We make floor-cleaning machines and sell them by catalogue and through dealers to schools, shops and small halls.
Their cleaners can't cover every floor each night, so we need an autonomous scrubber-dryer robot that washes hard floors and takes the water up again.

1. It washes a path 450 mm wide and leaves it dry in one pass, in bends too.
2. It runs on 24 V, and washes and dries for 4.5 hours on a charge in a reduced-power setting. It is fully charged again within 6 hours.
3. It carries at least 30 litres of clean water and has room for at least 30 litres of dirty water.
4. It passes a doorway 850 mm wide. It is at most 950 mm long, 1,200 mm high and 175 kg without water.
5. It travels at 1 m/s and climbs an 8 % ramp with its clean water full. If power fails it stops within 0.75 m on a level floor, and it stays put on the ramp.
6. It serves itself at our docking station. On the centre line the station has a filling pipe 773 mm above the floor, 30 A power contacts at 472 and 518 mm, and two signal contacts at 495 mm, 32 mm to each side. Dirty water runs out into a gully beneath the machine.
7. It bears 400 N forward on the handle, 700 N from a foot at the rear, 200 N on the stop button, 200 N rearward on the front, and 250 N rearward on either end of the drying gear.
8. It sees people and obstacles. Touching one, or pressing the stop button, stops every drive.
9. A cleaner changes the brushes and rinses the dirty tank without tools.
10. We need 300 a year at a middle price. We are a sheet-metal and plastics shop: large parts can't carry costly tools at this volume, and two fitters build each machine.

The designer's answer:

**1. What the machine weighs and must push**

The design mass is 150 kg. Adding up the pieces gives nearer 157 kg, so I use that. Full clean water makes it 195 kg, and both tanks full 231 kg. On an 8 % ramp with 2 % drag, each 150 mm wheel needs 195 × 9.81 × 0.10 × 0.075 / 2 = 7.2 N m.

**2. A 450 mm path in a short machine**

- One 450 mm disc is simplest, but it takes 450 mm of length. Two 226 mm discs take 261 mm. The other 189 mm would bring the machine to about 1,040 mm, over the limit.
- Side by side, two discs that leave no unwashed strip would touch. I set one 35 mm ahead: their centres are 227.2 mm apart, so they clear by 1.2 mm, and their paths still overlap by 1.5 mm.
- From the front come the caster, the brushes, the drive axle and the squeegee. Tanks stand over the axle, and the battery sits low in the nose.

**3. Driving without filling the middle**

- Two geared motors 200 mm long, lying inboard, would need 400 mm. The wheel brackets leave 380 mm, and the squeegee's swivel hangs there too. I therefore use gearless hub motors, rated at 10 N m.
- At 1 kN on a wheel, 69 mm out from the bracket, the hollow 20 mm axle with its two flats sees 69 N m / 724 mm³ = 95 MPa, under a third of C45's yield. The sharp step at the bracket, the nut's preload and fatigue are still to be reckoned in. Bearings 6005 and 6003 carry the hub.
- Each hub holds a 12 N m spring-applied brake. Together they give 24 / 0.075 = 320 N.

**4. Pressing brushes down, but not too hard**

- An actuator fixed to the frame could push the deck down with 750 × 200 / 150 = 1,000 N and take that weight off the wheels. Instead its upper pin floats in a slot, and the deck's own weight, about 22 kg, does the pressing.
- Each brush then needs about 108 N × 0.6 × 0.09 m = 5.8 N m. Its gearmotor gives 8.5.
- Parallel links keep the deck level. Of the 80 mm stroke, 52 mm lifts the deck by 39 mm, and 28 mm lets it sink 21 mm as bristles wear.

**5. Drying the inside of a bend**

- In a left bend of 0.5 m radius the brushes wash from 309 to 757 mm from the turning centre. Straight behind, a squeegee only 450 mm wide would begin at 342 mm and leave a wet strip. At 740 mm it reaches from 190 to 881 mm, or from 123 to 858 mm when swung fully into the bend.
- It swings 12° each way when a roller at its end meets a wall, and rolls 3° so that both ends stay down. A rope lifts it; a rope can't press it down.
- Natural-rubber blades are clamped in a cast aluminium body by a routed acetal core.

**6. Two waters, one vacuum**

- One tank with a partition needs its walls pinched together across the middle. Two interlocking HDPE tanks need plainer moulds, and a leak can't pass from one to the other.
- The dirty tank has a 6 mm wall and a 26 mm deep groove against the vacuum. The clean tank has 5 mm.
- Clean water falls to the brushes through valves, without a pump. A 370 W vacuum motor draws through a 34 mm hose bore.

**7. Sizing the battery**

- The estimated draw in the reduced setting is 699 W: brushes 315, vacuum 156, wheels 75, brakes 28, controls 125. A 140 Ah lithium pack gives 140 × 25.6 × 0.9 / 699 = 4.6 h.
- Half that pack gives 2.3 h. At full power, 1,038 W, 4.5 h would take about 200 Ah. In the same footprint that pack would stand some 420 mm high, in the place of the computer.

**8. Seeing, and stopping without software**

- A lidar tilted 10° forward sits on the nose, with five cameras round the body.
- The stop button and the safety edge on the front bar act on a safety relay. It opens two contactors in series and the lift actuators' supply, and the brakes close.
- Cables between nose and tail run as one clipped trunk over the frame plate and under the clean tank. Wheel cables pass through the hollow axles, and the deck's hang in a slack loop.
- Control plugs of the same kind must each be coded differently, so that none enters another's socket; the model doesn't show this yet. If the two lifts' plugs were crossed, the deck could come down on a hand.

**Making 300 a year**

- *Frame, deck, brackets:* laser-cut steel, bent where needed, welded and coated. Rails and wheel brackets are S355, most of the rest S235.
- *Tanks, handle, lid, bumper:* rotomoulded HDPE. This asks for rounded edges and one even wall. The handle is hot-air welded to both tanks.
- *Nose, top, rear and wheel covers:* thermoformed sheet, 3 mm, with draft.
- *Side covers and doors:* laser-cut stainless steel, 2 mm. All cut edges are broken before painting, as hands reach in there.
- *Camera mounts and nose trays:* small ABS injection mouldings with 2.5 mm walls.
- *Squeegee body:* sand-cast A356, with the blade seats milled.
- *Axles, hubs, kingpin, swivel boss:* turned.
- *Bought:* motors, brakes, actuators, caster, battery, valves, hoses, sensors and control units.

**Assembly and service**

1. Weld and coat the frame; fit the caster and deck actuator.
2. Join the tanks and handle, and bolt them down. Add the valves.
3. Fit wheels, deck, brushes and squeegee, then the suction and drain hoses.
4. Fit nose cover and lidar, strap in the battery, and mount vacuum motor, control units and harness.
5. Close the rear; add bumper, wheel covers, front, side covers, lid and top cover.

Brushes hang on magnets. With the deck up, a 48 mm high brush slides out sideways under a side blade 58 mm off the floor, and pushes aside the rubber skirt, which hangs 40 mm off it. The top cover opens 80°, and two rubber straps free the tank's lid. The water filter is behind the left door, the battery switch behind the right.

**Check against the brief**

1. *450 mm path:* met, 450.5 mm. Drying: to be tested. In the reduced setting the estimated suction is 8.4 kPa, against the 8.0 that a full column of water to the tank inlet needs.
2. *4.5 h:* 4.6 h by estimate, a margin of under 3 %, to be tested. *Charging:* not shown. Controls left on at 125 W take 4.9 of the 30 A, so 140 / 25.1 = 5.6 h, and the final taper comes on top. Most of them must switch off at the dock, and the battery maker's charging curve be added in.
3. *Water:* tanks laid out for 380 and 360 N, about 38 and 36 L; to be confirmed by filling.
4. *Size:* met. Width 741 mm, height 1,075 mm, length 850 mm, or about 890 mm with the squeegee swung. *Mass:* met by estimate, 157 kg.
5. *Speed:* met, 1.2 m/s. *Ramp:* met on torque, 7.2 of 10 N m; grip on a wet floor is to be tested. *Stopping:* on the level, if the tyres grip, ½ × 231 × 1.2² / 320 = 0.52 m. That leaves the brakes (0.75 − 0.52) / 1.2 = 0.19 s to close, which their maker has to confirm. Down the ramp it would take about 1.2 m, so the computer has yet to be programmed to read the slope from the inertial unit and keep to 0.9 m/s there: ½ × 231 × 0.9² / (320 − 181) = 0.67 m. *Holding:* met on brake force, 181 N of 320.
6. *Docking:* heights met; docking to be tested. The upper contact's ends stand up to 0.7 mm proud of the curved nose. *Emptying:* not shown. The drain hose rises from 272 to about 345 mm before it drops, and its barb narrows to 8 mm. It must fall all the way, with a bore sized for dirty water.
7. *Foot:* 700 N × 44 mm / 242 mm³ = 127 MPa in the pedal, whose steel yields at 235; the base plate behind the rails is to be tested. *Stop button:* met, 200 × 250 / 4 / 173 = 72 MPa in the aluminium frame beneath, which yields at 130 or more. *Handle and front bar:* to be tested. *Squeegee end:* met on paper. At the end of its swing, 250 N puts 1.5 kN on the stop and about 94 N m into the kingpin. A 15.9 mm pin would see 94,000 / 396 = 237 MPa, above the yield of annealed 304. The pin is therefore 19.9 mm thick and sees 94,000 / 776 = 121 MPa.
8. *Seeing and stopping:* to be tested. Stopping on touch is missed at the sides, at the rear and above the front bar, as only that bar has a contact edge. Before release, the sides, the rear and the upper nose must get contact edges on the same safety relay, clear of the dock, and a way has to be found for the squeegee's ends, which may touch walls, to stop the machine for a person. For the edges it has to be worked out how they run past the side doors, the camera mounts and the handle, which a cleaner pushes, and how much room the station leaves before the nose.
9. *Tool-free care:* met for the tank. The brushes need no tools either, but getting them out past skirt and wheels is to be tested. Blades need tools.
10. *Price:* not costed; parts, moulds and hours must be priced before release. *Tooling:* met, as large parts use only low-cost moulds. *Two fitters:* to be tested; the 26 kg battery takes both, or a hoist.

Other weak spots, which stay open:

- The deck can't roll, so the bristles take up a twisted floor. If a sum shows that they give too little, the deck needs a roll pivot.
- The deck actuator's driver might overheat if run without pause, though a full stroke lasts only 80 / 15 = 5.3 s. The controller must enforce pauses.
- Some camera mounts and trays have sharp inside corners, which need radii before the moulds are cut.

What stopping on touch still needs before release isn't in the model yet: it has a contact edge on the front bar only, and nothing at the squeegee's ends to stop the machine for a person.

design.py (build123d, millimetres) builds the pieces and their assembly, and ends with product, the parts list, where each made piece names the folder of its shop programs. Its other words: bodies: what moves as one, the first standing still; joins: how the copies of a body hold; joints: a tree, each at 0 in the pose drawn; stops: copies that meet at the end of a range; loops: pins that close a linkage; couples: gears, screws, belts and cables; followers: pushed along until they touch; rolls: how it runs on the floor; cables: drawn only; order: each copy with the way it comes from, and how far; show: about six seconds of the product at work; along: threaded on before the wire is fixed; slings: cloth or cord fast to two bodies; in_place: wound, tied or threaded where it sits; carries: the load of its use; yearly: how many are made in a year; spec: the ratings, loads, sizes and flows of such a product; drives: what moves each axis. Part 1 of 5:

FILE: design.py
"""Autonomous scrubber-dryer, 450 mm path. x forward, y to the left, z up; the origin is on the floor under the drive axle."""

from functools import cache
from math import atan2, cos, degrees, hypot, radians, sin, sqrt, tan

from build123d import *


RIGHT, LEFT = -1, 1
SIDES = (RIGHT, LEFT)

# Heights of the body
PLATE_Z, PLATE_T = 235, 6
BASE_Z = PLATE_Z + PLATE_T
SHOULDER_Z, TOP_Z = 908, 991
SKIRT_Z, BUMPER_Z = 110, 80

# Plan of the body: a flat flank that leans in, an arc to the rear, a corner arc and a crowned nose
BASE_HALF, SHOULDER_HALF, TOP_HALF = 296, 282, 224
BASE_NOSE, SHOULDER_NOSE, CROWN_R = 504, 486, 750
FLANK_X, CORNER_X = 27, 227
BASE_CORNER_R, SHOULDER_CORNER_R = 290, 273
BASE_REAR_R, SHOULDER_REAR_R = 365, 292
FLANK_LEAN = (BASE_HALF - SHOULDER_HALF) / (SHOULDER_Z - BASE_Z)
NOSE_LEAN = (BASE_NOSE - SHOULDER_NOSE) / (SHOULDER_Z - BASE_Z)
COVER_T, SEAM = 3, 1.5
SHELL_DRAFT, SHELL_DRAFT_X = 1.2, 164  # the corner shells' flanks close in toward the nose

CLEAN_WALL, DIRTY_WALL, TANK_EDGE_R, POWDER_R = 5, 6, 11, 3
REAR_LINE = [(-265, BASE_Z), (-212, 653), (-225, 812), (-207, 948)]
REAR_BLEND = 250
TANK_TOP = [(-184, 962), (-76, 932), (12, 917), (99, 907)]
TANK_FRONT_X, TANK_STEP_X, WING_FRONT_X, SHELF_Z = 248, 85, 38, 552
BAY_X, BAY_HALF, BLOCK_HALF, SPLIT_Z, BLOCK_TOP_Z = -118, 116, 113, 545, 900
SHELL_X, UNDER_SHELL_HALF, WING_Y, WING_TOP_Z = 101, 266, 170, 528
CHANNEL_Y, CHANNEL_FOOT, CHANNEL_LEAN, CHANNEL_LENGTH, CHANNEL_STEP_Z = 160, (-175, 341), 5.9, 430, 738
POCKET_X, POCKET_LEAN, POCKET_YAW, POCKET_TOP_Z = -131, 7, 20, 873
HOSE_Y, INLET_Z, HOSE_D, HOSE_BORE, HOSE_PITCH = 186, 812, 42, 34, 6
SCOOP = [(-190, 345), (-44, 345), (-44, 700), (-125, 778), (-190, 778)]
SCOOP_DEPTH, SCOOP_BLEND = 34, 12
MOUTH_X, MOUTH, STRAP_Y, KNOB_REACH = 65, (200, 166), 50, 158
TUNNEL_Y, TUNNEL_Z = 46, 286  # the harness passes under the clean tank
RIB_Z, RIB_FLOOR, RIB_DEPTH, TANK_GAP = 680, 16, 26, 2  # a groove stiffens the recovery tank against the vacuum
TANK_INSERT, COVER_INSERT, INSERT_END = (6, 10, 13.5), (4, 7, 9), 1.5  # thread, outside, depth
PLUG_D, PLUG_END, PLUG_RUB = (20, 16), 3, 0.06  # each insert comes shut in a polyethylene plug, which is spin-welded into the wall
INLET_INSERT, WING_SCREW = (36, -20), (145, 238)
FILL_AT, FILL_D = (185, 180), 70
VACUUM_Z, VACUUM_PORT_D, BOSS_D = 822, 50, 26
DRAIN_AT, DRAIN_D = (-90, -185), 34
VALVE_Y, VALVE_Z = 200, 272
TANK_FEET = [(-135, 205), (-45, 145), (60, 143)]
SHELF_BOLT = (205, 149)

# Handle
HANDLE_Z, HANDLE_RISE, HANDLE_HALF, HANDLE_SWEEP_R = 885, 11.3, 281, 900
HANDLE_W, HANDLE_H, HANDLE_WALL, HANDLE_CORNER_R = 36, 42, 3, 55
HANDLE_SWEEP, HANDLE_REACH, ASSIST_Y = 12, 335, 70
SPIGOT_D, SPIGOT_H, SPIGOT_TAPER = 20, 8, 15

# Top cover and nose cover
TOP_CORNER_X, TOP_REAR_R, ROOF_EDGE_R = 205, 360, 8
SLOPE_X, SLOPE, SLOPE_BLEND = 340, 30.3, 40
TOP_REAR_X, TOP_REAR_EDGE_X, TOP_REAR_SLOPE = -172, -212, 31
TOP_SEAM_REAR = [(-212, 968), (-184, 969), (-130, 954), (-76, 939), (12, 924), (99, 914)]
TOP_SEAM_FRONT = [(99, 914), (108, 925), (130, 934), (200, 934), (260, 934), (297, 936), (316, 946), (328, 966), (337, 989)]
LIDAR_AT, LIDAR_TILT, LIDAR_D, LIDAR_H, LIDAR_BOLT_R, PLINTH_HALF = (424, 974), 10, 96, 94, 36, 58
SCREEN_X, SCREEN = -88, (150, 230)
STOP_X, BEACON_X, KEY_AT, MODE_AT, PANEL_HOLE_D = 30, 124, (-76, -150), (-36, -150), 22
HINGE_AT, HINGE_Y, HINGE_HOLES, LEAF_HOLES = (-209, 956), 140, (902, 928), (10, 25)
FRONT_LAMP_Y, FRONT_LAMP_X, TOP_OPENS = 85, 415, 80
FRAME_T, FRAME_Y, BUFFER_AT, BUFFER_T = 5, (125, 170), (118, 150), 3

# Front panel, corner shells, side covers, rear cover
FRONT_HALF, FIELD_SCREW_Y = 118, 79
PANEL_LEAD_D, FRAME_LEAD_D = 14, 22  # a camera's lead bears on the plastic, clear of the steel behind it
FILL_PORT_Z, FILL_PORT = 773, (166, 68, 18)
CHARGE_Z, CHARGE_FIELD = 495, (136, 72, 8)
FLAP_T, CONTACT_T = 2, 4
LIGHT_Z, LIGHT_PORT = 345, (192, 87, 22)
STAIN_CAMERA_Z, DEPTH_CAMERA_Z, REAR_CAMERA_Z = 891, 838, 740
SIDE_CAMERA_AT, CAMERA_TILT, SIDE_POD_R, STAIN_POD_R, MOUNT_WALL, LENS_HOOD = (136, 856), 33, 20.5, 23, 2.5, 4
ROUND_LENS_D, DEPTH_LENS_D, DEPTH_LENS_X = 16, 10, (-33, -11, 11, 33)
FRONT_WEDGE, FRONT_WEDGE_HALF = [(18, 0), (17, 13), (-3, 30), (-21, 0)], 77
REAR_WEDGE, REAR_WEDGE_HALF = [(34, 0), (-7, 29), (-33, 0)], 60
SIDE_BOSSES, STAIN_BOSSES, FRONT_BOSSES, REAR_BOSSES = ([(-x, y), (x, y)] for x, y in ((16.5, -1), (19, 0), (16, 10), (30, 12)))
SIDE_COVER = [(27, 242), (173, 242), (173, 768), (101, 809), (101, 602), (27, 522)]
SIDE_COVER_T, SIDE_SCREWS, SIDE_PLUG = 2, [(132, 772), (158, 280), (57, 482)], (46, 256)
DOOR_AT, DOOR, DOOR_GRIP = (78.5, 348.5), (75, 171), (8, 38)
HATCH_X, HATCH_Z = 116, (285, 412)  # the opening behind a door
REAR_COVER_HALF, REAR_COVER_TOP, REAR_SCREW_Y, REAR_SCREW_Z = 150, 946, 138, (293, 610, 877)
HINGE_NOTCH, HANDLE_LEAD_Z = (124, 893), 932
REAR_LAMP_Y, REAR_LAMP_Z, SOCKET_AT = 97, 268, (-70, 470)

# Wheel covers and bumper
WHEEL_R, LOWER_HALF, BULGE_HALF, BULGE_R, BULGE_BLEND, BULGE_RIM_R = 75, 297, 307, 81, 18, 5
LOWER_SPLIT_X, LOWER_SCREW_Z, WHEEL_COVER_SCREW_X, BUMPER_SCREW_X, DIMPLE = 136, (129, 209), 113, 160, 3.5
WHEEL_COVER = [(-268, PLATE_Z), (-268, 206), (-200, 146), (-87, SKIRT_Z)]
BUMPER_T, BUMPER_WALL, BUMPER_EDGE_R, BUMPER_NOSE, BUMPER_NOTCH_X = 26, 3.5, 6, 518, 286
BUMPER_RECESS_Z, BUMPER_RECESS = 152, (152, 55, 8)
LUG_ANGLE, LUG_INSET, LUG_T = 51.5, 18, 10
BUMPER_TOP_BOLT, BAR_BOLTS = (486, 90), [(303, -273), (303, 273)]

# Frame
RAIL_Y, RAIL_T, RAIL_END_X, RAIL_Z, BEAM_T = 232, 6, 357, 152, 6
WHEEL_Y, WHEEL_BRACKET_T, WHEEL_BRACKET_X = 200, 10, (-50, 62)
WELL_X, WELL_HALF = (90, 254), 165
BULKHEAD_X, BULKHEAD_HALF, BULKHEAD_TOP, BULKHEAD_T, PANEL_T = 256, 170, 935, 4, 3
BULKHEAD_FACE = BULKHEAD_X + BULKHEAD_T
BRACKET_T, POST_T, TAB_T, SPACER_T, TAIL_X, WASHER_T = 4, 5, 6, 3, -268, 1.6
REAR_PANEL_X, REAR_PANEL_HALF, PANEL_BOLT_Y, PANEL_BOLT_Z = BAY_X - SPACER_T - BRACKET_T, 112, 88, (312, 876)
BAY_ROOF_Z, BAY_ROOF_EDGE = 902, (-196, 915)
NOSE_FRAME_T, NOSE_MOVES, NOSE_PAD, NOSE_PAD_HOLE, NOSE_STAY_Z = 2, [8.4, 3.6, (3, 16.3), 28, (3, 65.3), 26], (27, 28), 12, 896
WING_T, WING_HALF = 2, 15
TRUNK_D, TRUNK_Z, TRUNK_DROP_X, TRUNK_LANE_Y, TRUNK_CORNER_X, TRUNK_TUNNEL_Y = 38, 262, 310, -192, 136, -81
WHEEL_LEAD_D, CLIP_T, CLIP_FOOT, CLIP_FOOT_T = 10, 2, 7, 3
OVERFLOW_AT, WATER_AT, WHEEL_LEAD_AT, EDGE_LEAD_AT, SPEAKER_LEAD = (376, 200), (300, 200), (-200, 42), (300, -216), (400, 175)
GROMMETS = {30: [OVERFLOW_AT], 20: [WATER_AT, (WHEEL_LEAD_AT[0], -WHEEL_LEAD_AT[1]), WHEEL_LEAD_AT], 12: [EDGE_LEAD_AT, SPEAKER_LEAD]}
DRIP_AT, NOZZLE_AT, VALVE_FOOT, BOWL_TILT = (110, 255), (392, -190), (208, 240), 30
PEDAL_X, PEDAL_HALF, PEDAL_BOLT = -284, 52, (-240, 30)
BAR_Z, BAR_D, BAR_T, BAR_SCREW_X = 66.5, 15, 4, (297, 309)
BAR_MOVES = [23, (520, 12), 5, (60, 14), 5, (262, 42), 5, (80, 22)]
BAR_NOSE, STAY_HOLES = 516, (11.5, 26.5)
STAY_T = BUMPER_Z - BAR_Z - BAR_D / 2

# Drive wheel, measured outward from its bracket
HUB_D, HUB_BORE, HUB_Z, HUB_STEPS, HUB_FLANGE = 121, 113, (10, 92), [(95, 96), (41, 100)], (132, 44)
TYRE_Z, TREAD_PAIRS = (46, 92), 24
COVER_Z, COVER_D, COVER_BOSS, COVER_FLATS, HUB_BOLT_R, HUB_BOLTS, RING_PRESS = 5, 131, (60, 12.5), 55, 61.5, 6, 0.02
SEAL, INNER_BEARING, OUTER_BEARING = (30, 40, 5), (25, 47, 12), (17, 35, 10)
INNER_BEARING_Z, OUTER_BEARING_Z, CIRCLIP = 10, 86, (23.9, 1.3)
STATOR_D, STATOR_BORE, STATOR_Z, STATOR_HUB, STATOR_HUB_Z, STATOR_WEB, ROTOR_Z, ENCODER = 100, 60, (31, 83), 34, (40, 76), 8, (35, 84), (40, 54, 81)
BRAKE_D, BRAKE_Z, DISC_D, DISC_Z, BRAKE_BOLT_R = 104, (13.5, 30.5), 94, (15.7, 18.7), 23.5
STATOR_SEAT, AXLE_D, AXLE_FLATS, AXLE_TAIL, AXLE_BORE, AXLE_PORT_Z = 22, 20, 17, -40, 10, 32

# Front caster
CASTER_X, CASTER_TRAIL, CASTER_R, CASTER_H, CASTER_BOLTS = 433, 22, 37.5, 100, (60, 80)

# Scrub deck
BRUSH_D, BRUSHES = 226, {RIGHT: (201, -112.25), LEFT: (166, 112.25)}
DECK_Z, DECK_T, DECK_R, DECK_REAR_X, DECK_HALF = 84, 6, 126, 62, 249
HOOD_R, HOOD_T, HOOD_Z, SKIRT_TOP, RUBBER_T, BAND_T, SKIRT_WRAP = 120, 4, 38, 55, 3, 1.5, (150, 125)
GUARD_X, GUARD_Z, GUARD_BOLTS, GUARD_BOLT_Z, BLADE_SCREWS, BLADE_SCREW_Z = (86, 223), (45, 110), (109, 182), 98, (95, 106, 192, 207), 67
GUARD_T, DECK_EAR_T = 2, 5
MOTOR_D, MOTOR_H, MOTOR_BOLT_R, SHAFT_D, KEY_W, KEY_DEPTH = 80, 200, 47, 16, 5, 2.3
HUB_FACE_Z, DRIVE_PIN_R, MAGNET_R, MAGNET = 48, 34, 30, (20.1, 5)
TEE_AT, NOZZLE_R = (272, 0), 82

# Lifting links
LINK_HALF, LINK_T, LINK_UP, LINK_DOWN, FORK_HALF, PIN_D = 50, 3, 18, 12, 52, 10
DECK_PIVOT_X, DECK_PIVOT_Z, DECK_LINK, DECK_LEVER, DECK_DROOP = 335, (200, 158), 150, 200, 10
ACTUATOR_LENGTH, LUG_HALF, DECK_FLOAT = 294, 11, 44
# Both actuators run on past the floor, so that deck and squeegee lie on it by their weight; the deck can sink 21 mm as its bristles wear
DECK_OVERRUN, DECK_LIFT, SQUEEGEE_OVERRUN, SQUEEGEE_LIFT = 28, 52, 12, 38
SWIVEL_X, SWIVEL_Z, SWING, YOKE_Z, YOKE_NOSE, STOP_T = 8, 196, 12, 157, 35, 8
ROLL_Z, ROLL, KINGPIN_HEAD, KINGPIN_FLATS, ROLL_LUG_X = 174, 3, (34, 187), 25, 14.5
SQUEEGEE_PIVOTS, SQUEEGEE_LINK = [(19, 120), (-7, 84)], 81

# Squeegee
SQUEEGEE_HALF, CASTING_HALF, HOLDER_HALF = 370, 345, 324
REAR_BLADE, FRONT_BLADE = (-239, 735), (-192, 1135)
CASTING_Z, CASTING_ROOF, CASTING_WALL, CASTING_DRAFT = (11.5, 59), 6, 5.5, 0.9
HOLDER_H, HOLDER_ROOF, HOLDER_WALL, AIRWAY_HALF = 35, 10, 3, 300
CHANNEL_STOCK, SEAT_W, BLADE_SQUEEZE = 1.7, 10, 0.6
STUB_X, STUB_D, STUB_BORE, STUB_TOP, ELBOW_Z = -215, 38, 28, 88, 120
OUTRIGGER_AT, OUTRIGGER_YAW, OUTRIGGER_PITCH, OUTRIGGER_REACH, OUTRIGGER_TOP = (-191, 203), 11.3, 30, 86, 92
TRAIL_R, TRAIL_OFFSET, STEM_TOP, KNOB_THREAD = 24, 22, 101, 15
ROLLER_AT, ROLLER_D, ROLLER_H, SPOT_AT = (-151.5, 331), 79, 20, (-179, 250)
CARRIER_BOLT, ROPE_X, CHEEK_BOLTS = (-206, 125), -166, (-127, -98)

# Electrics and plumbing. A unit is (width, height, depth), at (y, z) on its panel.
BATTERY, BATTERY_X, STRAP_X, STRAP_W = (175, 320, 290), BULKHEAD_FACE, 335, 35
BATTERY_PLAY, PAD_T, PAD_ROOM, POST_H = 0.5, 6, 4, 10
FRONT_UNITS = {
    "Computer": ((150, 110, 55), [(-68, 672)]),
    "Main converter": ((110, 70, 32), [(90, 583)]),
    "Camera converter": ((70, 50, 22), [(-32, 583)]),
    "Lidar interface": ((60, 50, 25), [(120, 826)]),
    "Inertial unit": ((40, 30, 18), [(-128, 845)]),
    "Main fuse": ((52, 24, 26), [(-126, 562)]),
    "Nose connector": ((52, 30, 26), [(-126, 596)]),
    "Amplifier": ((55, 34, 18), [(-120, 751)]),
    "Serial converter": ((50, 28, 18), [(120, 870)]),
    "Vacuum sensor": ((35, 30, 20), [(-128, 790)]),
}
REAR_UNITS = {
    "Wheel driver": ((150, 100, 32), [(0, 812)]),
    "Motor driver": ((150, 100, 40), [(0, 700)]),
    "Main contactor": ((46, 55, 52), [(-75, 608), (0, 608)]),
    "Charge contactor": ((42, 42, 40), [(75, 608)]),
    "Motor fuse": ((52, 24, 26), [(-75, 556)]),
    "Wheel fuse": ((52, 24, 26), [(0, 556)]),
    "Plate fuse": ((52, 24, 26), [(75, 556)]),
    "Control fuse": ((52, 24, 26), [(-75, 516)]),
    "Key relay": ((52, 30, 36), [(0, 516)]),
    "Socket fuse": ((52, 24, 26), [(75, 516)]),
    "Tail connector": ((52, 30, 26), [(0, 476)]),
    "Terminal block": ((50, 60, 28), [(-75, 462)]),
    "Safety relay": ((45, 80, 45), [(-75, 370)]),
}
ISOLATOR, ISOLATOR_Z, ISOLATOR_DEPTH, ISOLATOR_LEG_X = (48, 48, 36), 385, 68, 128
EAR, EAR_T = 10, 4
SPEAKER, SPEAKER_AT = (64, 56, 34), (402, 115)
BOARD, BOARD_AT, BOARD_HOLES, BOARD_LIFT = (130, 96), (96, 672), (120, 86), 8
BOARD_R, BOARD_T = 3, 1.6
BOARD_PLUGS = {
    "supply": (-46, -38), "squeegee lift": (-30, -38), "deck lift": (-17, -38), "rear bay": (4, -38), "valves": (30, -38), "light": (47, -38), "top cover": (-20, 40), "lamps": (20, 40),
    "bus": (-58, 8), "safe": (-58, -6), "plates": (58, -27), "full float": (58, -15), "clean float": (58, -3), "dirty float": (58, 9), "vacuum": (58, 23),
}
VACUUM_D, VACUUM_BOLT_R, INTAKE_D, INTAKE_X, CAGE_GRIP = 145, 82, 40, 206, 16
LIDAR_FOOT = (30, 918)
ROPE_TOP, LIFTER_Z = 262, 420


# ---------------------------------------------------------------- places and shared shapes


def at(origin, axis=(0, 0, 1), across=None):
    """A place whose z runs along axis."""
    return Plane(origin, x_dir=across, z_dir=axis).location


def ahead(place, length):
    return place * Pos(0, 0, length)


def between(table, value):
    """Straight interpolation in rows of (key, value)."""
    for (a, p), (b, q) in zip(table, table[1:]):
        if value <= b:
            break
    return p + (q - p) * (value - a) / (b - a)


def flank_half(z):
    return BASE_HALF - FLANK_LEAN * (z - BASE_Z)


def nose_x(z):
    return BASE_NOSE - NOSE_LEAN * (z - BASE_Z)


def on_flank(side, x, z, out=0):
    """A place on the plane of a corner shell's flank, z outward and y up."""
    draft = tan(radians(SHELL_DRAFT))
    foot = at((SHELL_DRAFT_X, side * BASE_HALF, BASE_Z), (draft, side, FLANK_LEAN), (-side, draft, 0))
    return foot * Pos(side * (SHELL_DRAFT_X - x), z - BASE_Z, out)


def on_nose(y, z, out=0):
    """A place on the crowned nose, z outward and y up."""
    depth = sqrt(CROWN_R**2 - y**2)
    return ahead(at((nose_x(z) - CROWN_R + depth, y, z), (depth, y, depth * NOSE_LEAN), (-y, depth, 0)), out)


def on_rear(y, z, out=0):
    """A place on the tanks' rear face, z outward and y up."""
    table = [(h, x) for x, h in REAR_LINE]
    x = between(table, z)
    return ahead(at((x, y, z), (-1, 0, between(table, z + 1) - x), (0, -1, 0)), out)


def on_slope(x, y, out=0):
    """A place on the nose cover's slope."""
    return ahead(Location((x, y, TOP_Z - (x - SLOPE_X) * tan(radians(SLOPE))), (0, SLOPE, 0)), out)


def on_top_rear(y, along, out=0):
    """A place on the top cover's rear slope, measured up from its edge."""
    edge = (TOP_REAR_EDGE_X, y, TOP_Z - (TOP_REAR_X - TOP_REAR_EDGE_X) * tan(radians(TOP_REAR_SLOPE)))
    return Location(edge, (0, -TOP_REAR_SLOPE, 0)) * Pos(along, 0, out)


LIDAR_SEAT = Location((LIDAR_AT[0], 0, LIDAR_AT[1]), (0, LIDAR_TILT, 0))
LIDAR_BOLTS = [LIDAR_SEAT * Rot(0, 0, a) * Pos(LIDAR_BOLT_R, 0) for a in (0, 120, 240)]


def outline(points, radius=0, radii=None):
    """A polygon with rounded corners; radii gives single corners their own."""
    turn = sum(a[0] * b[1] - b[0] * a[1] for a, b in zip(points, points[1:] + points[:1]))
    with BuildSketch() as sketch:
        Polygon(*(points if turn > 0 else points[::-1]), align=None)
        for k, point in enumerate(points):
            if r := (radii or {}).get(k, radius):
                fillet(sketch.vertices().sort_by_distance((*point, 0))[0], r)
    return sketch.sketch


def grown(face, amount, kind=Kind.ARC):
    return Face(face.face().outer_wire().offset_2d(amount, kind=kind)) if amount else face.face()


def block(xs, ys, zs, radius=0, grow=0):
    """A box between limits, rounded on all edges and grown evenly."""
    with BuildPart() as part:
        with Locations(tuple(sum(pair) / 2 for pair in (xs, ys, zs))):
            Box(*(abs(b - a) + 2 * grow for a, b in (xs, ys, zs)))
        if radius:
            fillet(part.edges(), radius + grow)
    return part.part


def prism(face, plane, start, end):
    """A face pushed along its plane's normal."""
    with BuildPart() as part:
        with BuildSketch(plane.offset(start)):
            add(face)
        extrude(amount=end - start, dir=plane.z_dir)
    return part.part


def across_y(face, y0, y1):
    """A face drawn in x and z, pushed from y0 to y1."""
    return prism(face, Plane.XZ, -y1, -y0)


def turned(profile):
    """A profile of (radius, z), revolved about z."""
    with BuildPart() as part:
        with BuildSketch(Plane.XZ):
            add(outline(profile))
        revolve(axis=Axis.Z)
    return part.part


def rod(d, z0, z1, place=Location()):
    with BuildPart() as part:
        with Locations(ahead(place, (z0 + z1) / 2)):
            Cylinder(d / 2, abs(z1 - z0))
    return part.part


def drill(places, d, depth, above=1):
    """Cuts a hole down the z of each place in the piece that is being built."""
    add([rod(d, -depth, above, place) for place in places], mode=Mode.SUBTRACT)


def band(path, t):
    """The section of a strip, t thick about a path of lines and arcs."""
    sides = []
    for way in (t / 2, -t / 2):
        runs = [[e @ u + (e % u).cross(Axis.Z.direction) * way for u in ((0, 1) if e.geom_type == GeomType.LINE else (0, 0.5, 1))] for e in path]
        sides.append(runs)
    edges = [Edge.make_line(*run) if len(run) == 2 else Edge.make_three_point_arc(*run) for run in sides[0] + sides[1]]
    edges += [Edge.make_line(sides[0][k][k], sides[1][k][k]) for k in (0, -1)]
    face = Face(Wire(edges))
    return face if face.normal_at().Z > 0 else -face


def track(start, heading, moves):
    """Edges from a start and a heading: a number goes straight on, (radius, angle) turns left."""
    here, way, edges = Vector(start), Vector(1, 0).rotate(Axis.Z, heading), []
    for move in moves:
        if isinstance(move, tuple):
            radius, angle = move
            spoke = way.rotate(Axis.Z, -90 if angle > 0 else 90) * radius
            points = [here - spoke + spoke.rotate(Axis.Z, angle * u) for u in (0, 0.5, 1)]
            edges.append(Edge.make_three_point_arc(*points))
            here, way = points[-1], way.rotate(Axis.Z, angle)
        else:
            edges.append(Edge.make_line(here, here + way * move))
            here += way * move
    return edges


def folded(points, t, inner_r=None):
    """The section of a bent sheet whose middle runs through the points."""
    radius = (inner_r or t) + t / 2
    legs = [Vector(b) - Vector(a) for a, b in zip(points, points[1:])]
    turns = [degrees(atan2(a.cross(b).Z, a.dot(b))) for a, b in zip(legs, legs[1:])]
    backs = [0, *(radius * tan(radians(abs(a) / 2)) for a in turns), 0]
    moves = []
    for k, leg in enumerate(legs):
        moves += [leg.length - backs[k] - backs[k + 1]] + [(radius, a) for a in turns[k : k + 1]]
    return band(track(points[0], degrees(atan2(legs[0].Y, legs[0].X)), moves), t)


def rounded(length, width, radius, centre=(0, 0)):
    with BuildSketch() as sketch:
        with Locations(centre):
            RectangleRounded(length, width, radius)
    return sketch.sketch


def slot(length, width, centre=(0, 0), angle=0):
    with BuildSketch() as sketch:
        with Locations(centre):
            SlotOverall(length, width, rotation=angle)
    return sketch.sketch


def mirrored(shape):
    with BuildPart() as part:
        add(shape.mirror(Plane.XZ))
    return part.part


def body_plan(half, corner_x, corner_r, nose, rear, inset=0, rear_r=None, rear_x=0, draft=0):
    """The body's plan: flanks, corner arcs and crown; behind, a square end at rear, or arcs of rear_r from rear_x."""
    corner, crown = Vector(corner_x, half - corner_r / cos(radians(draft))), Vector(nose - CROWN_R, 0)
    r, big, apart = corner_r - inset, CROWN_R - inset, (corner - crown).length
    along, way = (big**2 - r**2 + apart**2) / (2 * apart), (corner - crown).normalized()
    crease = crown + way * along + way.rotate(Axis.Z, 90) * sqrt(big**2 - along**2)
    start = corner + Vector(0, r).rotate(Axis.Z, -draft)
    y = start.Y + (start.X - rear) * tan(radians(draft))
    with BuildSketch() as sketch:
        with BuildLine():
            ThreePointArc((crease.X, -crease.Y), (nose - inset, 0), crease)
            for s in SIDES:
                RadiusArc((crease.X, s * crease.Y), (start.X, s * start.Y), -s * r)
                Line((start.X, s * start.Y), (rear_x if rear_r else rear, s * y))
                if rear_r:
                    tail = half - rear_r + sqrt((rear_r - inset) ** 2 - (rear - rear_x) ** 2)
                    RadiusArc((rear_x, s * y), (rear, s * tail), -s * (rear_r - inset))
            Line((rear, -(tail if rear_r else y)), (rear, tail if rear_r else y))
        make_face()
    face = sketch.face()
    return face if face.normal_at().Z > 0 else -face


def ruled(low, z0, high, z1):
    """The solid between two plans, with true planes where its sides are flat."""
    loft = Solid.make_loft([Pos(0, 0, z0) * low.outer_wire(), Pos(0, 0, z1) * high.outer_wire()], ruled=True)
    faces = []
    for face in loft.faces():
        corners = [e @ 0 for e in face.outer_wire().order_edges()]
        flat = face.geom_type != GeomType.PLANE and (face.normal_at(0.1, 0.1) - face.normal_at(0.9, 0.8)).length < 1e-7
        faces.append(Face(Wire.make_polygon(corners)) if flat else face)
    return Solid(Shell(faces))


def dish(face, plane, depth, grow=0, blend=0):
    """A recess with walls at 45 degrees: its floor is the face, depth under the plane."""
    with BuildPart() as part:
        floor = grown(face, grow * tan(radians(22.5)))
        rise = depth + grow + 12
        add(Solid.make_loft([plane.offset(-depth - grow) * floor.outer_wire(), plane.offset(12) * grown(floor, rise).outer_wire()], ruled=True))
        if blend:
            fillet(part.faces().sort_by(Axis(plane.origin, plane.z_dir))[0].edges(), blend + grow)
    return part.part


# ---------------------------------------------------------------- tanks and handle

HANDLE_PLANE = Plane((FLANK_X, 0, HANDLE_Z), x_dir=(cos(radians(HANDLE_RISE)), 0, -sin(radians(HANDLE_RISE))), z_dir=(sin(radians(HANDLE_RISE)), 0, cos(radians(HANDLE_RISE))))
POCKET_WALL = Location((POCKET_X, -HOSE_Y, INLET_Z), (0, POCKET_LEAN, 0)) * Rot(0, 0, POCKET_YAW)
INLET = POCKET_WALL * Rot(0, -90, 0)
TANK_OUTLETS = [at((WING_FRONT_X, s * VALVE_Y, VALVE_Z), (1, 0, 0), (0, 0, 1)) for s in SIDES]
DIRTY_FLOAT, SENSOR_PORT = (at((TANK_FRONT_X, -205, z), (1, 0, 0)) for z in (762, 865))
FULL_FLOAT, FILLING_PORT, OVERFLOW_PORT = (at((TANK_FRONT_X, y, z), (1, 0, 0), (0, 0, -1)) for y, z in ((214, 835), (236, 872), (192, 872)))
LOW_FLOAT = at((WING_FRONT_X, 248, 300), (1, 0, 0))
DIRTY_BOSSES, CLEAN_BOSSES = [DIRTY_FLOAT, SENSOR_PORT], [LOW_FLOAT, FULL_FLOAT, FILLING_PORT, OVERFLOW_PORT]
VACUUM_PORT = at((TANK_FRONT_X, 0, VACUUM_Z), (1, 0, 0), (0, 1, 0))
WING_SCREWS = [Pos(WING_SCREW[0], s * WING_SCREW[1], TANK_TOP[-1][1]) for s in SIDES]
DRAIN_CLIP = at((-166, CHANNEL_Y, 690), (0, 1, 0), (-cos(radians(CHANNEL_LEAN)), 0, sin(radians(CHANNEL_LEAN))))
STRAP_KNOBS = [Pos(MOUTH_X + end * KNOB_REACH, s * STRAP_Y, BLOCK_TOP_Z) for s in SIDES for end in SIDES]


def handle_butt(side):
    """The middle of the face where the handle meets a tank's ridge; z points into the handle."""
    radius, a = HANDLE_SWEEP_R - HANDLE_W / 2, radians(HANDLE_SWEEP)
    middle = (-radius * sin(a), side * (HANDLE_HALF - HANDLE_SWEEP_R + radius * cos(a)), 0)
    return HANDLE_PLANE.location * at(middle, (-cos(a), -side * sin(a), 0), (0, 0, 1))


def tank_inserts(side):
    """The places of a tank's M6 and M4 inserts."""
    large = [at((x, side * y, BASE_Z), (0, 0, -1)) for x, y in TANK_FEET] + [at((SHELF_BOLT[0], side * SHELF_BOLT[1], SHELF_Z), (0, 0, -1))]
    large += [at((BAY_X, s * PANEL_BOLT_Y, PANEL_BOLT_Z[side == RIGHT]), (-1, 0, 0)) for s in SIDES]
    large += STRAP_KNOBS * (side == RIGHT)
    small = [on_rear(side * REAR_SCREW_Y, z) for z in REAR_SCREW_Z] + [on_rear(side * HINGE_Y, z) for z in HINGE_HOLES] + [WING_SCREWS[side == LEFT]]
    return large, small + [DRAIN_CLIP if side == LEFT else INLET * Pos(INLET_INSERT)]


def tank_plan(z, inset):
    radius = between([(BASE_Z, BASE_REAR_R), (SHOULDER_Z, SHOULDER_REAR_R)], z) - inset
    y, sweep, far = inset - flank_half(z), radians(72), BLOCK_HALF - inset
    tail = (FLANK_X - radius * sin(sweep), y + radius * (1 - cos(sweep)))
    with BuildSketch() as sketch:
        with BuildLine():
            Polyline(tail, (tail[0], far), (SLOPE_X, far), (SLOPE_X, y), (FLANK_X, y))
            RadiusArc((FLANK_X, y), tail, radius)
        make_face()
    return sketch.face()


def ridge(inset):
    """The rib on the flank that the handle runs out into."""
    crest, deep, flare = HANDLE_SWEEP_R, 75, tan(radians(38))
    section = outline([(crest, -17), (crest, 17), (crest - deep, 17 + deep * flare), (crest - deep, -17 - deep * flare)], radii={0: 14, 1: 14})
    centre = HANDLE_PLANE.location * Pos(0, HANDLE_SWEEP_R - HANDLE_HALF)
    start = centre * Rot(0, 0, -90 - HANDLE_SWEEP + degrees(inset / (crest - HANDLE_W / 2))) * Rot(90, 0, 0)
    with BuildPart() as part:
        revolve(start * grown(section, -inset), Axis(centre), HANDLE_SWEEP - degrees(inset / crest))
        add(tank_profile(inset + 1), mode=Mode.INTERSECT)
        add(hose_recesses(inset + 1)[1], mode=Mode.SUBTRACT)
    return part.solid()


def hose_recesses(grow):
    """The channel in the rear corner, its flared foot and the pocket at its top."""
    foot_x, foot_z = CHANNEL_FOOT
    with BuildPart() as pocket:
        reach, deep, yaw = 150, HOSE_Y - CHANNEL_Y + 2, tan(radians(POCKET_YAW))
        plan = outline([(-reach, -reach), (reach * yaw, -reach), (-deep * yaw, deep), (-reach, deep)])
        plane = Plane(Location((POCKET_X, -HOSE_Y, INLET_Z), (0, POCKET_LEAN, 0)))
        add(prism(grown(plan, grow, Kind.INTERSECTION), plane, CHANNEL_STEP_Z - INLET_Z - grow, POCKET_TOP_Z - INLET_Z + grow))
        fillet(pocket.edges(), 5 + grow)
    channel = Location((foot_x, 0, foot_z), (0, CHANNEL_LEAN, 0)) * block((-150, 0), (-330, -CHANNEL_Y), (-150, CHANNEL_LENGTH), 12, grow)
    return [channel, pocket.part, block((-330, foot_x + 2), (-330, -CHANNEL_Y + 2), (BASE_Z - 40, foot_z), 10, grow)]


def tank_profile(inset):
    profile = REAR_LINE + TANK_TOP + [(TANK_FRONT_X, TANK_TOP[-1][1]), (TANK_FRONT_X, SHELF_Z), (TANK_STEP_X, SHELF_Z), (TANK_STEP_X, BASE_Z)]
    return across_y(grown(outline(profile, radii={1: REAR_BLEND, 2: REAR_BLEND, 5: 500, 6: 300, 7: 100, 10: 8}), -inset), -400, 400)


TANK_RIBS = [((TANK_FRONT_X, 0, RIB_Z), (1, 0, 0), 800), ((MOUTH_X, BLOCK_HALF, RIB_Z), (0, 1, 0), 800), ((BAY_X, 120, RIB_Z), (-1, 0, 0), 356)]


@cache
def tank_core(dirty):
    """A tank lying on the right, smaller all round by the radius of its edges."""
    inset, far, inner = TANK_EDGE_R, 400, (-BAY_HALF, 400)
    rooms = [block((-far, BAY_X), inner, (0, 1100), 8, inset), block((SHELL_X - 2, far), (-far, -UNDER_SHELL_HALF), (0, 1100), 6, inset), block((WING_FRONT_X, far), (-far, -WING_Y), (0, WING_TOP_Z), 8, inset)]
    if dirty:
        rooms += [block((-far, far), inner, (0, SPLIT_Z), 8, inset), block((-far, far), inner, (BLOCK_TOP_Z, 1100), 8, inset)]
    else:
        rooms += [block((-far, far), inner, (SPLIT_Z - TANK_GAP, 1100), 8, inset), block((-far, far), (TUNNEL_Y, far), (0, TUNNEL_Z), 8, inset)]
    scoop = outline([(x, z - BASE_Z) for x, z in SCOOP], 8, {2: 40})
    flank = Plane((0, -BASE_HALF, BASE_Z), x_dir=(1, 0, 0), z_dir=(0, -1, FLANK_LEAN))
    with BuildPart() as core:
        add(ruled(tank_plan(BASE_Z - 10, inset), BASE_Z - 10, tank_plan(TOP_Z, inset), TOP_Z))
        add(tank_profile(inset), mode=Mode.INTERSECT)
        for room in rooms + hose_recesses(inset):
            add(room, mode=Mode.SUBTRACT)
        for origin, out, length in TANK_RIBS * dirty:
            add(dish(rounded(length, RIB_FLOOR, 6), Plane(origin, x_dir=Vector(0, 0, 1).cross(Vector(out)), z_dir=out), RIB_DEPTH, inset), mode=Mode.SUBTRACT)
        add(dish(scoop, flank, SCOOP_DEPTH, inset, SCOOP_BLEND), mode=Mode.SUBTRACT)
    return core.solid()


def swollen(core, amount):
    """A solid grown all round, which rounds its edges."""
    with BuildPart() as part:
        add(core)
        offset(amount=amount, kind=Kind.ARC)
    return part.part


@cache
def tank_body(dirty, inset=0):
    """A tank as a solid; inset by its wall it is the water's room."""
    with BuildPart() as body:
        add(swollen(ridge(inset + POWDER_R), POWDER_R) if inset else ridge(0))
        add(swollen(tank_core(dirty), TANK_EDGE_R - inset))
    return body.part if dirty else mirrored(body.part)


def tank_holes(side):
    """Each drilled hole of a tank: place, diameter."""
    holes = [(p, d) for places, d in zip(tank_inserts(side), PLUG_D) for p in places] + [(handle_butt(side), SPIGOT_D), (TANK_OUTLETS[side == LEFT], BOSS_D)]
    if side == LEFT:
        return holes + [(p, BOSS_D) for p in CLEAN_BOSSES]
    return holes + [(p, BOSS_D) for p in DIRTY_BOSSES] + [(INLET, HOSE_D - 4), (VACUUM_PORT, VACUUM_PORT_D), (at((*DRAIN_AT, BASE_Z), (0, 0, -1)), DRAIN_D)]


@cache
def make_recovery_tank():
    with BuildPart() as tank:
        add(tank_body(True))
        add(tank_body(True, DIRTY_WALL), mode=Mode.SUBTRACT)
        add([rod(d, -DIRTY_WALL - 3, 0.5, p) for p, d in tank_holes(RIGHT)], mode=Mode.SUBTRACT)
        with BuildSketch(Plane.XY.offset(BLOCK_TOP_Z + 1)):
            add(rounded(*MOUTH, 30, (MOUTH_X, 0)))
        extrude(amount=-DIRTY_WALL - 3, mode=Mode.SUBTRACT)
    return tank.part


@cache
def make_clean_tank():
    with BuildPart() as tank:
        add(tank_body(False))
        add(tank_body(False, CLEAN_WALL), mode=Mode.SUBTRACT)
        add([rod(d, -CLEAN_WALL - 3, 0.5, p) for p, d in tank_holes(LEFT)], mode=Mode.SUBTRACT)
        drill([Pos(*FILL_AT, TANK_TOP[-1][1])], FILL_D, CLEAN_WALL + 3)
    return tank.part


@cache
def handle_body(inset=0):
    """The loop, with a spigot at each end that finds its tank. It is welded on all round, not moulded with the tanks."""
    start = HANDLE_PLANE.to_local_coords(handle_butt(RIGHT).position)
    turn = 90 - HANDLE_SWEEP
    arm = (HANDLE_REACH - HANDLE_W / 2 + start.X - HANDLE_CORNER_R * (1 - sin(radians(HANDLE_SWEEP)))) / cos(radians(HANDLE_SWEEP))
    bar = 2 * (-start.Y - arm * sin(radians(HANDLE_SWEEP)) - HANDLE_CORNER_R * cos(radians(HANDLE_SWEEP)))
    heading = 180 - HANDLE_SWEEP
    path = track(start + Vector(inset, 0).rotate(Axis.Z, heading), heading, [arm - inset, (HANDLE_CORNER_R, -turn), bar, (HANDLE_CORNER_R, -turn), arm - inset])
    with BuildPart() as body:
        with BuildSketch(Plane(ahead(handle_butt(RIGHT), inset))):
            RectangleRounded(HANDLE_H - 2 * inset, HANDLE_W - 2 * inset, 11 - inset)
        sweep(path=HANDLE_PLANE * Wire(path))
        radius = lambda z: SPIGOT_D / 2 + z * tan(radians(SPIGOT_TAPER)) - inset / cos(radians(SPIGOT_TAPER))
        spigot = turned([(0, inset), (radius(inset), inset), (radius(inset - SPIGOT_H), inset - SPIGOT_H), (0, inset - SPIGOT_H)])
        add([handle_butt(s) * spigot for s in SIDES])
    return body.part


ASSIST_BUTTONS = [HANDLE_PLANE.location * at((-HANDLE_REACH, s * ASSIST_Y, 0), (-1, 0, 0)) for s in SIDES]
HANDLE_GLAND = HANDLE_PLANE.location * at((HANDLE_W - HANDLE_REACH, 0, 0), (1, 0, 0))


def handle_holes():
    """Each drilled hole of the handle: place, diameter, depth."""
    return [(p, 16, 7) for p in ASSIST_BUTTONS] + [(HANDLE_GLAND, 8, 6)]


def make_handle():
    with BuildPart() as handle:
        add(handle_body())
        add(handle_body(HANDLE_WALL), mode=Mode.SUBTRACT)
        add([rod(d, -depth, 1, p) for p, d, depth in handle_holes()], mode=Mode.SUBTRACT)
    return handle.part


# ---------------------------------------------------------------- covers


@cache
def shell_body(inset=0, past=0):
    """The body ahead of the tanks as one solid; past runs it on beyond its trimmed edges."""
    closing, corners = (CORNER_X - SHELL_DRAFT_X) * tan(radians(SHELL_DRAFT)), [(BASE_Z, BASE_CORNER_R), (SHOULDER_Z, SHOULDER_CORNER_R)]
    plans = [(z, body_plan(flank_half(z) - closing, CORNER_X, between(corners, z), nose_x(z), SHELL_X - past, inset, draft=SHELL_DRAFT)) for z in (BASE_Z + 1 - past, SHOULDER_Z - 1 + past)]
    return ruled(plans[0][1], plans[0][0], plans[1][1], plans[1][0])


NOSE_AXIS = Plane((BASE_NOSE, 0, BASE_Z), x_dir=(1, 0, NOSE_LEAN), z_dir=(-NOSE_LEAN, 0, 1))
SHELL_WINDOWS = [(FILL_PORT_Z, FILL_PORT), (CHARGE_Z, CHARGE_FIELD), (LIGHT_Z, LIGHT_PORT)]
SIDE_PODS = [on_flank(s, *SIDE_CAMERA_AT) for s in SIDES]
STAIN_POD, DEPTH_POD = on_nose(0, STAIN_CAMERA_Z), on_nose(0, DEPTH_CAMERA_Z)
SIDE_POD_SCREWS = [p * Pos(b) for p in SIDE_PODS for b in SIDE_BOSSES]

NOSE_POD_SCREWS = [p * Pos(x, y, -((abs(x) + 2.75) ** 2) / (2 * CROWN_R)) for p, bosses in ((STAIN_POD, STAIN_BOSSES), (DEPTH_POD, FRONT_BOSSES)) for x, y in bosses]
FIELD_SCREWS = [on_nose(s * FIELD_SCREW_Y, CHARGE_Z) for s in SIDES]


def front_holes(lead_d):
    """Each hole of the front panel and of the frame behind it: place, diameter."""
    return [(p, lead_d) for p in (STAIN_POD, DEPTH_POD)] + [(p, 3.4) for p in NOSE_POD_SCREWS] + [(p, 4.5) for p in FIELD_SCREWS]


def corner_holes(side):
    """Each drilled hole of a corner shell: place, diameter."""
    pod = SIDE_PODS[side == LEFT]
    return [(pod, PANEL_LEAD_D)] + [(pod * Pos(b), 3.4) for b in SIDE_BOSSES] + [(on_flank(side, *p), 5.5) for p in SIDE_SCREWS[:2]]


def corner_blank():
    with BuildPart() as shell:
        add(shell_body())
        add(shell_body(COVER_T, 5), mode=Mode.SUBTRACT)
        split(bisect_by=Plane.XZ.offset(FRONT_HALF + SEAM), keep=Keep.TOP)
    return shell.part


def make_front_panel():
    """A strip of sheet, bent to the crown; it ends in a narrow flat at each seam."""
    roll, radius = NOSE_MOVES[0], CROWN_R - COVER_T / 2
    edge = (FRONT_HALF - radius * sin(radians(roll))) / cos(radians(roll))
    tip = track((-COVER_T / 2, 0), 90, [(radius, roll), edge])[-1] @ 1
    with BuildPart() as panel:
        add(prism(band(track((tip.X, -tip.Y), 90 - roll, [edge, (radius, 2 * roll), edge]), COVER_T), NOSE_AXIS, SEAM, SHOULDER_Z - BASE_Z - 1))
        for z, (width, height, corner) in SHELL_WINDOWS:
            # A window's sides are square to the sheet, and it has its size on the inner face
            for out in (-15, 15):
                with BuildSketch(Plane.YZ.offset(on_nose(width / 2, z, -COVER_T).position.X + out)):
                    add(rounded(width * (1 + out / CROWN_R), height, corner, (0, z)))
            loft(ruled=True, mode=Mode.SUBTRACT)
        add([rod(d, -COVER_T - 2, 1, p) for p, d in front_holes(PANEL_LEAD_D)], mode=Mode.SUBTRACT)
    return panel.part


def hatch():
    """The opening behind a side door, in x and z; it is open toward the tank."""
    return rounded(HATCH_X, HATCH_Z[1] - HATCH_Z[0], 10, (HATCH_X / 2, sum(HATCH_Z) / 2))


@cache
def make_right_corner_shell():
    with BuildPart() as shell:
        add(corner_blank())
        add(across_y(hatch(), -BULGE_HALF, 0), mode=Mode.SUBTRACT)
        add([rod(d, -COVER_T - 2, 1, p) for p, d in corner_holes(RIGHT)], mode=Mode.SUBTRACT)
    return shell.part


def make_left_corner_shell():
    return mirrored(make_right_corner_shell())


def top_rows(z):
    """Half width, corner start, corner radius, nose and rear radius of the roof at a height."""
    rise = (z - SHOULDER_Z) / (TOP_Z - SHOULDER_Z)
    lean = (SHOULDER_HALF - TOP_HALF) * rise
    return SHOULDER_HALF - lean, CORNER_X + (TOP_CORNER_X - CORNER_X) * rise, SHOULDER_CORNER_R - lean, SHOULDER_NOSE - 1.35 * lean, TOP_REAR_R - lean


def roof_half(x, z):
    half, corner_x, corner_r, _, rear_r = top_rows(z)
    radius, run = (rear_r, x) if x < 0 else (corner_r, max(x - corner_x, 0))
    return half - radius + sqrt(radius**2 - run**2)


@cache
def roof_core():
    """The roof, smaller all round by the radius of its edges."""
    inset, heights = ROOF_EDGE_R, (SHOULDER_Z - 22, TOP_Z - ROOF_EDGE_R)
    plans = [body_plan(half, x - 0.1 * inset, r, nose - 0.15 * inset, TOP_REAR_EDGE_X - 30, 1.22 * inset, rear_r) for half, x, r, nose, rear_r in map(top_rows, heights)]
    with BuildPart() as roof:
        add(ruled(plans[0], heights[0], plans[1], heights[1]))
        split(bisect_by=Plane(on_slope(SLOPE_X, 0, -inset)), keep=Keep.BOTTOM)
        split(bisect_by=Plane(on_top_rear(0, 0, -inset)), keep=Keep.BOTTOM)
        slope = roof.faces().sort_by_distance(on_slope(FRONT_LAMP_X, 0).position)[0]
        fillet([e for e in slope.edges() if abs(e.center().Y) > PLINTH_HALF], SLOPE_BLEND - inset)
    return roof.solid()


@cache
def roof_body(inset=0, low=SHOULDER_Z):
    """Top cover and nose cover as one solid, from the height low."""
    with BuildPart() as roof:
        add(swollen(roof_core(), ROOF_EDGE_R - inset))
        split(bisect_by=Plane.XY.offset(low), keep=Keep.TOP)
    return roof.part


def plinth(inset, low):
    """The lidar's seat on the nose."""
    top = Plane(LIDAR_SEAT)
    front, rear = top.from_local_coords((56, 0)), top.from_local_coords((-88, 0))
    side_view = outline([(rear.X, rear.Z), (front.X, front.Z), (SHOULDER_NOSE, SHOULDER_Z - 30), (rear.X, SHOULDER_Z - 30)])
    with BuildPart() as seat:
        add(across_y(grown(side_view, -inset, Kind.INTERSECTION), -2 * PLINTH_HALF, 2 * PLINTH_HALF))
        front_view = outline([(s * (PLINTH_HALF - inset + (LIDAR_AT[1] - z) * tan(radians(4))), z) for s, z in ((RIGHT, 850), (LEFT, 850), (LEFT, 1000), (RIGHT, 1000))])
        add(prism(front_view, Plane.YZ, 300, BASE_NOSE), mode=Mode.INTERSECT)
        fillet([e for e in seat.edges() if e.center().Z > SHOULDER_Z and e.center().X > rear.X + 10], 6 - inset)
        split(bisect_by=Plane.XY.offset(low), keep=Keep.TOP)
    return seat.part


@cache
def nose_body(inset=0, low=SHOULDER_Z):
    with BuildPart() as nose:
        add(roof_body(inset, low))
        add(plinth(inset, low))
    return nose.part


@cache
def top_trim(gap=0):
    """The line on which the top cover is cut from the roof, seen from above; with a gap, the nose cover's."""
    front = [(x + gap * (z > 940), roof_half(x, z) + gap) for x, z in TOP_SEAM_FRONT]
    rear = [(x, roof_half(x, z) + gap) for x, z in TOP_SEAM_REAR]
    with BuildSketch() as sketch:
        with BuildLine():
            for s in SIDES:
                Spline([(x, s * y) for x, y in rear])
                Spline([(x, s * y) for x, y in front[:3]], tangents=[(1, -s * 1.2), (1, 0)])
                Line((front[2][0], s * front[2][1]), (front[3][0], s * front[3][1]))
                Spline([(x, s * y) for x, y in front[3:]], tangents=[(1, 0), (0, -s)])
            for x, y in (rear[0], front[-1]):
                Line((x, -y), (x, y))
        make_face()
    return sketch.face()


LEAF_SCREWS = [on_top_rear(s * HINGE_Y, along) for s in SIDES for along in LEAF_HOLES]
TOP_HOLES = [(STOP_X, 0), (BEACON_X, 0), KEY_AT, MODE_AT]


def make_top_cover():
    with BuildPart() as cover:
        add(roof_body(0, SHOULDER_Z - 10))
        add(roof_body(COVER_T, SHOULDER_Z - 15), mode=Mode.SUBTRACT)
        add(prism(top_trim(), Plane.XY, SHOULDER_Z - 20, TOP_Z + 5), mode=Mode.INTERSECT)
        add(prism(rounded(*SCREEN, 8, (SCREEN_X, 0)), Plane.XY, TOP_Z - 10, TOP_Z + 1), mode=Mode.SUBTRACT)
        drill([Pos(x, y, TOP_Z) for x, y in TOP_HOLES], PANEL_HOLE_D, COVER_T + 2)
        drill(LEAF_SCREWS, 4.5, COVER_T + 2)
    return cover.part


def make_cover_frame():
    """An H under the top cover: it takes the hinges and the blow on the stop button, and stands on the tanks."""
    (inner, outer), middle, z = FRAME_Y, -COVER_T - FRAME_T / 2, TOP_Z - COVER_T - FRAME_T / 2
    tail, knee = on_top_rear(0, 3.5, middle).position, TOP_REAR_X - middle * tan(radians(TOP_REAR_SLOPE / 2))
    half = [(-220, inner), (STOP_X - 32, inner), (STOP_X - 32, 0), (STOP_X + 32, 0), (STOP_X + 32, inner), (130, inner), (130, outer - 8), (90, outer - 8), (60, outer), (-105, outer), (-150, outer - 14), (-220, outer - 14)]
    with BuildPart() as frame:
        add(across_y(folded([(tail.X, tail.Z), (knee, z), (BUFFER_AT[0], z), (BUFFER_AT[0], TANK_TOP[-1][1] + BUFFER_T)], FRAME_T, 8), -outer, outer))
        with BuildSketch(Plane.XY.offset(BLOCK_TOP_Z)):
            for s in SIDES:
                add(outline([(x, s * y) for x, y in half], radii={1: 4, 4: 12}))
        extrude(amount=TOP_Z - BLOCK_TOP_Z, mode=Mode.INTERSECT)
        drill([Pos(x, y, TOP_Z - COVER_T) for x, y in TOP_HOLES], PANEL_HOLE_D + 0.5, FRAME_T + 1)
        drill(LEAF_SCREWS, 4.5, COVER_T + FRAME_T + 1)
    return frame.part


FRONT_LAMPS = [on_slope(FRONT_LAMP_X, s * FRONT_LAMP_Y) for s in SIDES]


def nose_holes():
    """Each drilled hole of the nose cover: place, diameter."""
    return [(p, 12) for p in FRONT_LAMPS] + [(p, 5.5) for p in LIDAR_BOLTS] + [(LIDAR_SEAT, 22)]


def make_nose_cover():
    with BuildPart() as cover:
        add(nose_body())
        add(nose_body(COVER_T, SHOULDER_Z - 5), mode=Mode.SUBTRACT)
        split(bisect_by=Plane.YZ.offset(SHELL_X), keep=Keep.TOP)
        add(prism(top_trim(SEAM), Plane.XY, SHOULDER_Z - 20, TOP_Z + 5), mode=Mode.SUBTRACT)
        add([rod(d, -COVER_T - 2, 1, p) for p, d in nose_holes()], mode=Mode.SUBTRACT)
    return cover.part


def make_wing_bracket():
    """Bonded inside a wing of the nose cover, and screwed down to the tank. Drawn about its screw, y outward."""
    top, lean = TANK_TOP[-1][1], (SHOULDER_HALF - TOP_HALF) / (TOP_Z - SHOULDER_Z)
    middle = lambda z: (roof_half(WING_SCREW[0], top + z) - (COVER_T + WING_T / 2) * hypot(1, lean) - WING_SCREW[1], z)
    with BuildPart() as bracket:
        add(prism(folded([(-12, WING_T / 2), middle(WING_T / 2), middle(23)], WING_T), Plane.YZ, -WING_HALF, WING_HALF))
        drill([Pos(0, 0, WING_T)], 5.5, WING_T + 1)
    return bracket.part


def rear_skin(out):
    """What lies ahead of the tanks' rear face, grown by out."""
    (x0, z0), (x1, z1) = REAR_LINE[:2]
    points = [(x0 - 30 * (x1 - x0) / (z1 - z0), z0 - 30), *REAR_LINE[1:], (BAY_X - 60, REAR_LINE[-1][1]), (BAY_X - 60, z0 - 30)]
    return grown(outline(points, radii={1: REAR_BLEND, 2: REAR_BLEND}), out)


REAR_SCREWS = [on_rear(s * REAR_SCREW_Y, z, COVER_T) for s in SIDES for z in REAR_SCREW_Z]
REAR_LAMPS = [on_rear(s * REAR_LAMP_Y, REAR_LAMP_Z, COVER_T) for s in SIDES]
REAR_POD = on_rear(0, REAR_CAMERA_Z, COVER_T)
REAR_POD_SCREWS = [REAR_POD * Pos(b) for b in REAR_BOSSES]
SOCKET, HANDLE_LEAD = on_rear(*SOCKET_AT, COVER_T), on_rear(0, HANDLE_LEAD_Z, COVER_T)


def rear_holes():
    """Each drilled hole of the rear cover: place, diameter."""
    return [(p, 4.5) for p in REAR_SCREWS] + [(p, 12) for p in REAR_LAMPS] + [(p, 3.4) for p in REAR_POD_SCREWS] + [(REAR_POD * Pos(0, -6), 16), (SOCKET, 40), (HANDLE_LEAD, 8)]


def hinge_notches():
    """Seen from behind, in y and z."""
    return [rounded(80, 80, 8.5, (s * (HINGE_NOTCH[0] + 40), HINGE_NOTCH[1] + 40)) for s in SIDES]


def rear_blank():
    with BuildPart() as blank:
        add(across_y(rear_skin(COVER_T), -REAR_COVER_HALF, REAR_COVER_HALF))
        add(across_y(rear_skin(0), -BASE_HALF, BASE_HALF), mode=Mode.SUBTRACT)
        add(block((-300, -195), (-BASE_HALF, BASE_HALF), (BASE_Z + 1, REAR_COVER_TOP)), mode=Mode.INTERSECT)
    return blank.part


def make_rear_cover():
    """The slot between its top and the top cover lets the drivers' heat out."""
    with BuildPart() as cover:
        add(rear_blank())
        add([prism(notch, Plane.YZ, -300, -195) for notch in hinge_notches()], mode=Mode.SUBTRACT)
        add([rod(d, -COVER_T - 1, 1, p) for p, d in rear_holes()], mode=Mode.SUBTRACT)
    return cover.part


def make_side_cover():
    """Flat, drawn in x and height; both sides take the same piece."""
    with BuildPart() as cover:
        with BuildSketch():
            add(outline(SIDE_COVER, 2, {2: 35, 4: 70, 5: 60}))
            add(slot(DOOR[1], DOOR[0], DOOR_AT, 90), mode=Mode.SUBTRACT)
            with Locations(*SIDE_SCREWS):
                Circle(5.5 / 2, mode=Mode.SUBTRACT)
            with Locations(SIDE_PLUG):
                Circle(4, mode=Mode.SUBTRACT)
        extrude(amount=SIDE_COVER_T)
    return cover.part


def make_side_door():
    (x, z), (width, height), (deep, spread) = DOOR_AT, DOOR, DOOR_GRIP
    foot = (x, z - (height - width) / 2)
    with BuildSketch() as grip:
        with Locations(foot):
            Circle(width / 2 + 4)
            Circle(width / 2 - SEAM - deep, mode=Mode.SUBTRACT)
        add(outline([foot, *[(x + s * width * tan(radians(spread)), foot[1] - width) for s in SIDES]]), mode=Mode.INTERSECT)
        fillet(grip.vertices(), 3)
    with BuildPart() as door:
        with BuildSketch():
            add(slot(height - 2 * SEAM, width - 2 * SEAM, DOOR_AT, 90))
            add(grip.sketch, mode=Mode.SUBTRACT)  # the finger recess is a notch
        extrude(amount=SIDE_COVER_T)
    return door.part


def flat_on_flank(side, out, t):
    """Lays a flat piece, drawn in x and height, on a flank."""
    foot = on_flank(side, 0, BASE_Z, out + t * (side == LEFT))
    return foot * Rot(0, 180 * (side == LEFT), 0) * Pos(0, -BASE_Z)


@cache
def wheel_cover_body(inset=0):
    """The right wheel cover as a solid that runs on beyond its trimmed edges."""
    radius, y, sweep = BASE_REAR_R - inset, inset - LOWER_HALF, radians(62)
    tail = (FLANK_X - radius * sin(sweep), y + radius * (1 - cos(sweep)))
    rim, reach = BULGE_R - inset * tan(radians(25)), 70
    with BuildPart() as body:
        with BuildSketch(Plane.XY.offset(SKIRT_Z - 20 - inset)):
            with BuildLine():
                Polyline(tail, (tail[0], inset - 90), (LOWER_SPLIT_X + 20 + inset, inset - 90), (LOWER_SPLIT_X + 20 + inset, y), (FLANK_X, y))
                RadiusArc((FLANK_X, y), tail, radius)
            make_face()
        extrude(amount=PLATE_Z - SKIRT_Z + 40 + 2 * inset, dir=(0, 0, 1))
        add(at((0, inset - BULGE_HALF, WHEEL_R), (0, 1, 0), (0, 0, -1)) * turned([(0, 0), (rim, 0), (rim + reach * tan(radians(40)), reach), (0, reach)]))
        split(bisect_by=Plane.XY.offset(SKIRT_Z - 20 - inset), keep=Keep.TOP)
        cone = body.faces().filter_by(GeomType.CONE)
        arcs = [e for e in cone.edges() if e.center().Z > SKIRT_Z - 15 and e.geom_type != GeomType.LINE]
        fillet([e for e in arcs if e.center().Y > inset - BULGE_HALF + 1], BULGE_BLEND + inset)
        fillet([e for e in body.faces().sort_by(Axis.Y)[0].edges() if e.geom_type != GeomType.LINE], BULGE_RIM_R - inset)
        floor = 6 + inset * tan(radians(22.5))
        for z in LOWER_SCREW_Z:
            add(at((WHEEL_COVER_SCREW_X, DIMPLE + inset - LOWER_HALF, z), (0, -1, 0)) * turned([(0, 0), (floor, 0), (floor + 8, 8), (0, 8)]), mode=Mode.SUBTRACT)
    return body.part


def wheel_cover_trim():
    return outline(WHEEL_COVER + [(LOWER_SPLIT_X - 0.5, SKIRT_Z), (LOWER_SPLIT_X - 0.5, PLATE_Z)], radii={2: 120})


def wheel_cover_screws(side):
    return [at((WHEEL_COVER_SCREW_X, side * (LOWER_HALF - DIMPLE), z), (0, side, 0)) for z in LOWER_SCREW_Z]


@cache
def make_right_wheel_cover():
    with BuildPart() as cover:
        add(wheel_cover_body())
        add(wheel_cover_body(COVER_T), mode=Mode.SUBTRACT)
        add(across_y(wheel_cover_trim(), -BULGE_HALF - 5, -BAY_HALF), mode=Mode.INTERSECT)
        drill(wheel_cover_screws(RIGHT), 6.6, COVER_T + 2)
    return cover.part


def make_left_wheel_cover():
    return mirrored(make_right_wheel_cover())
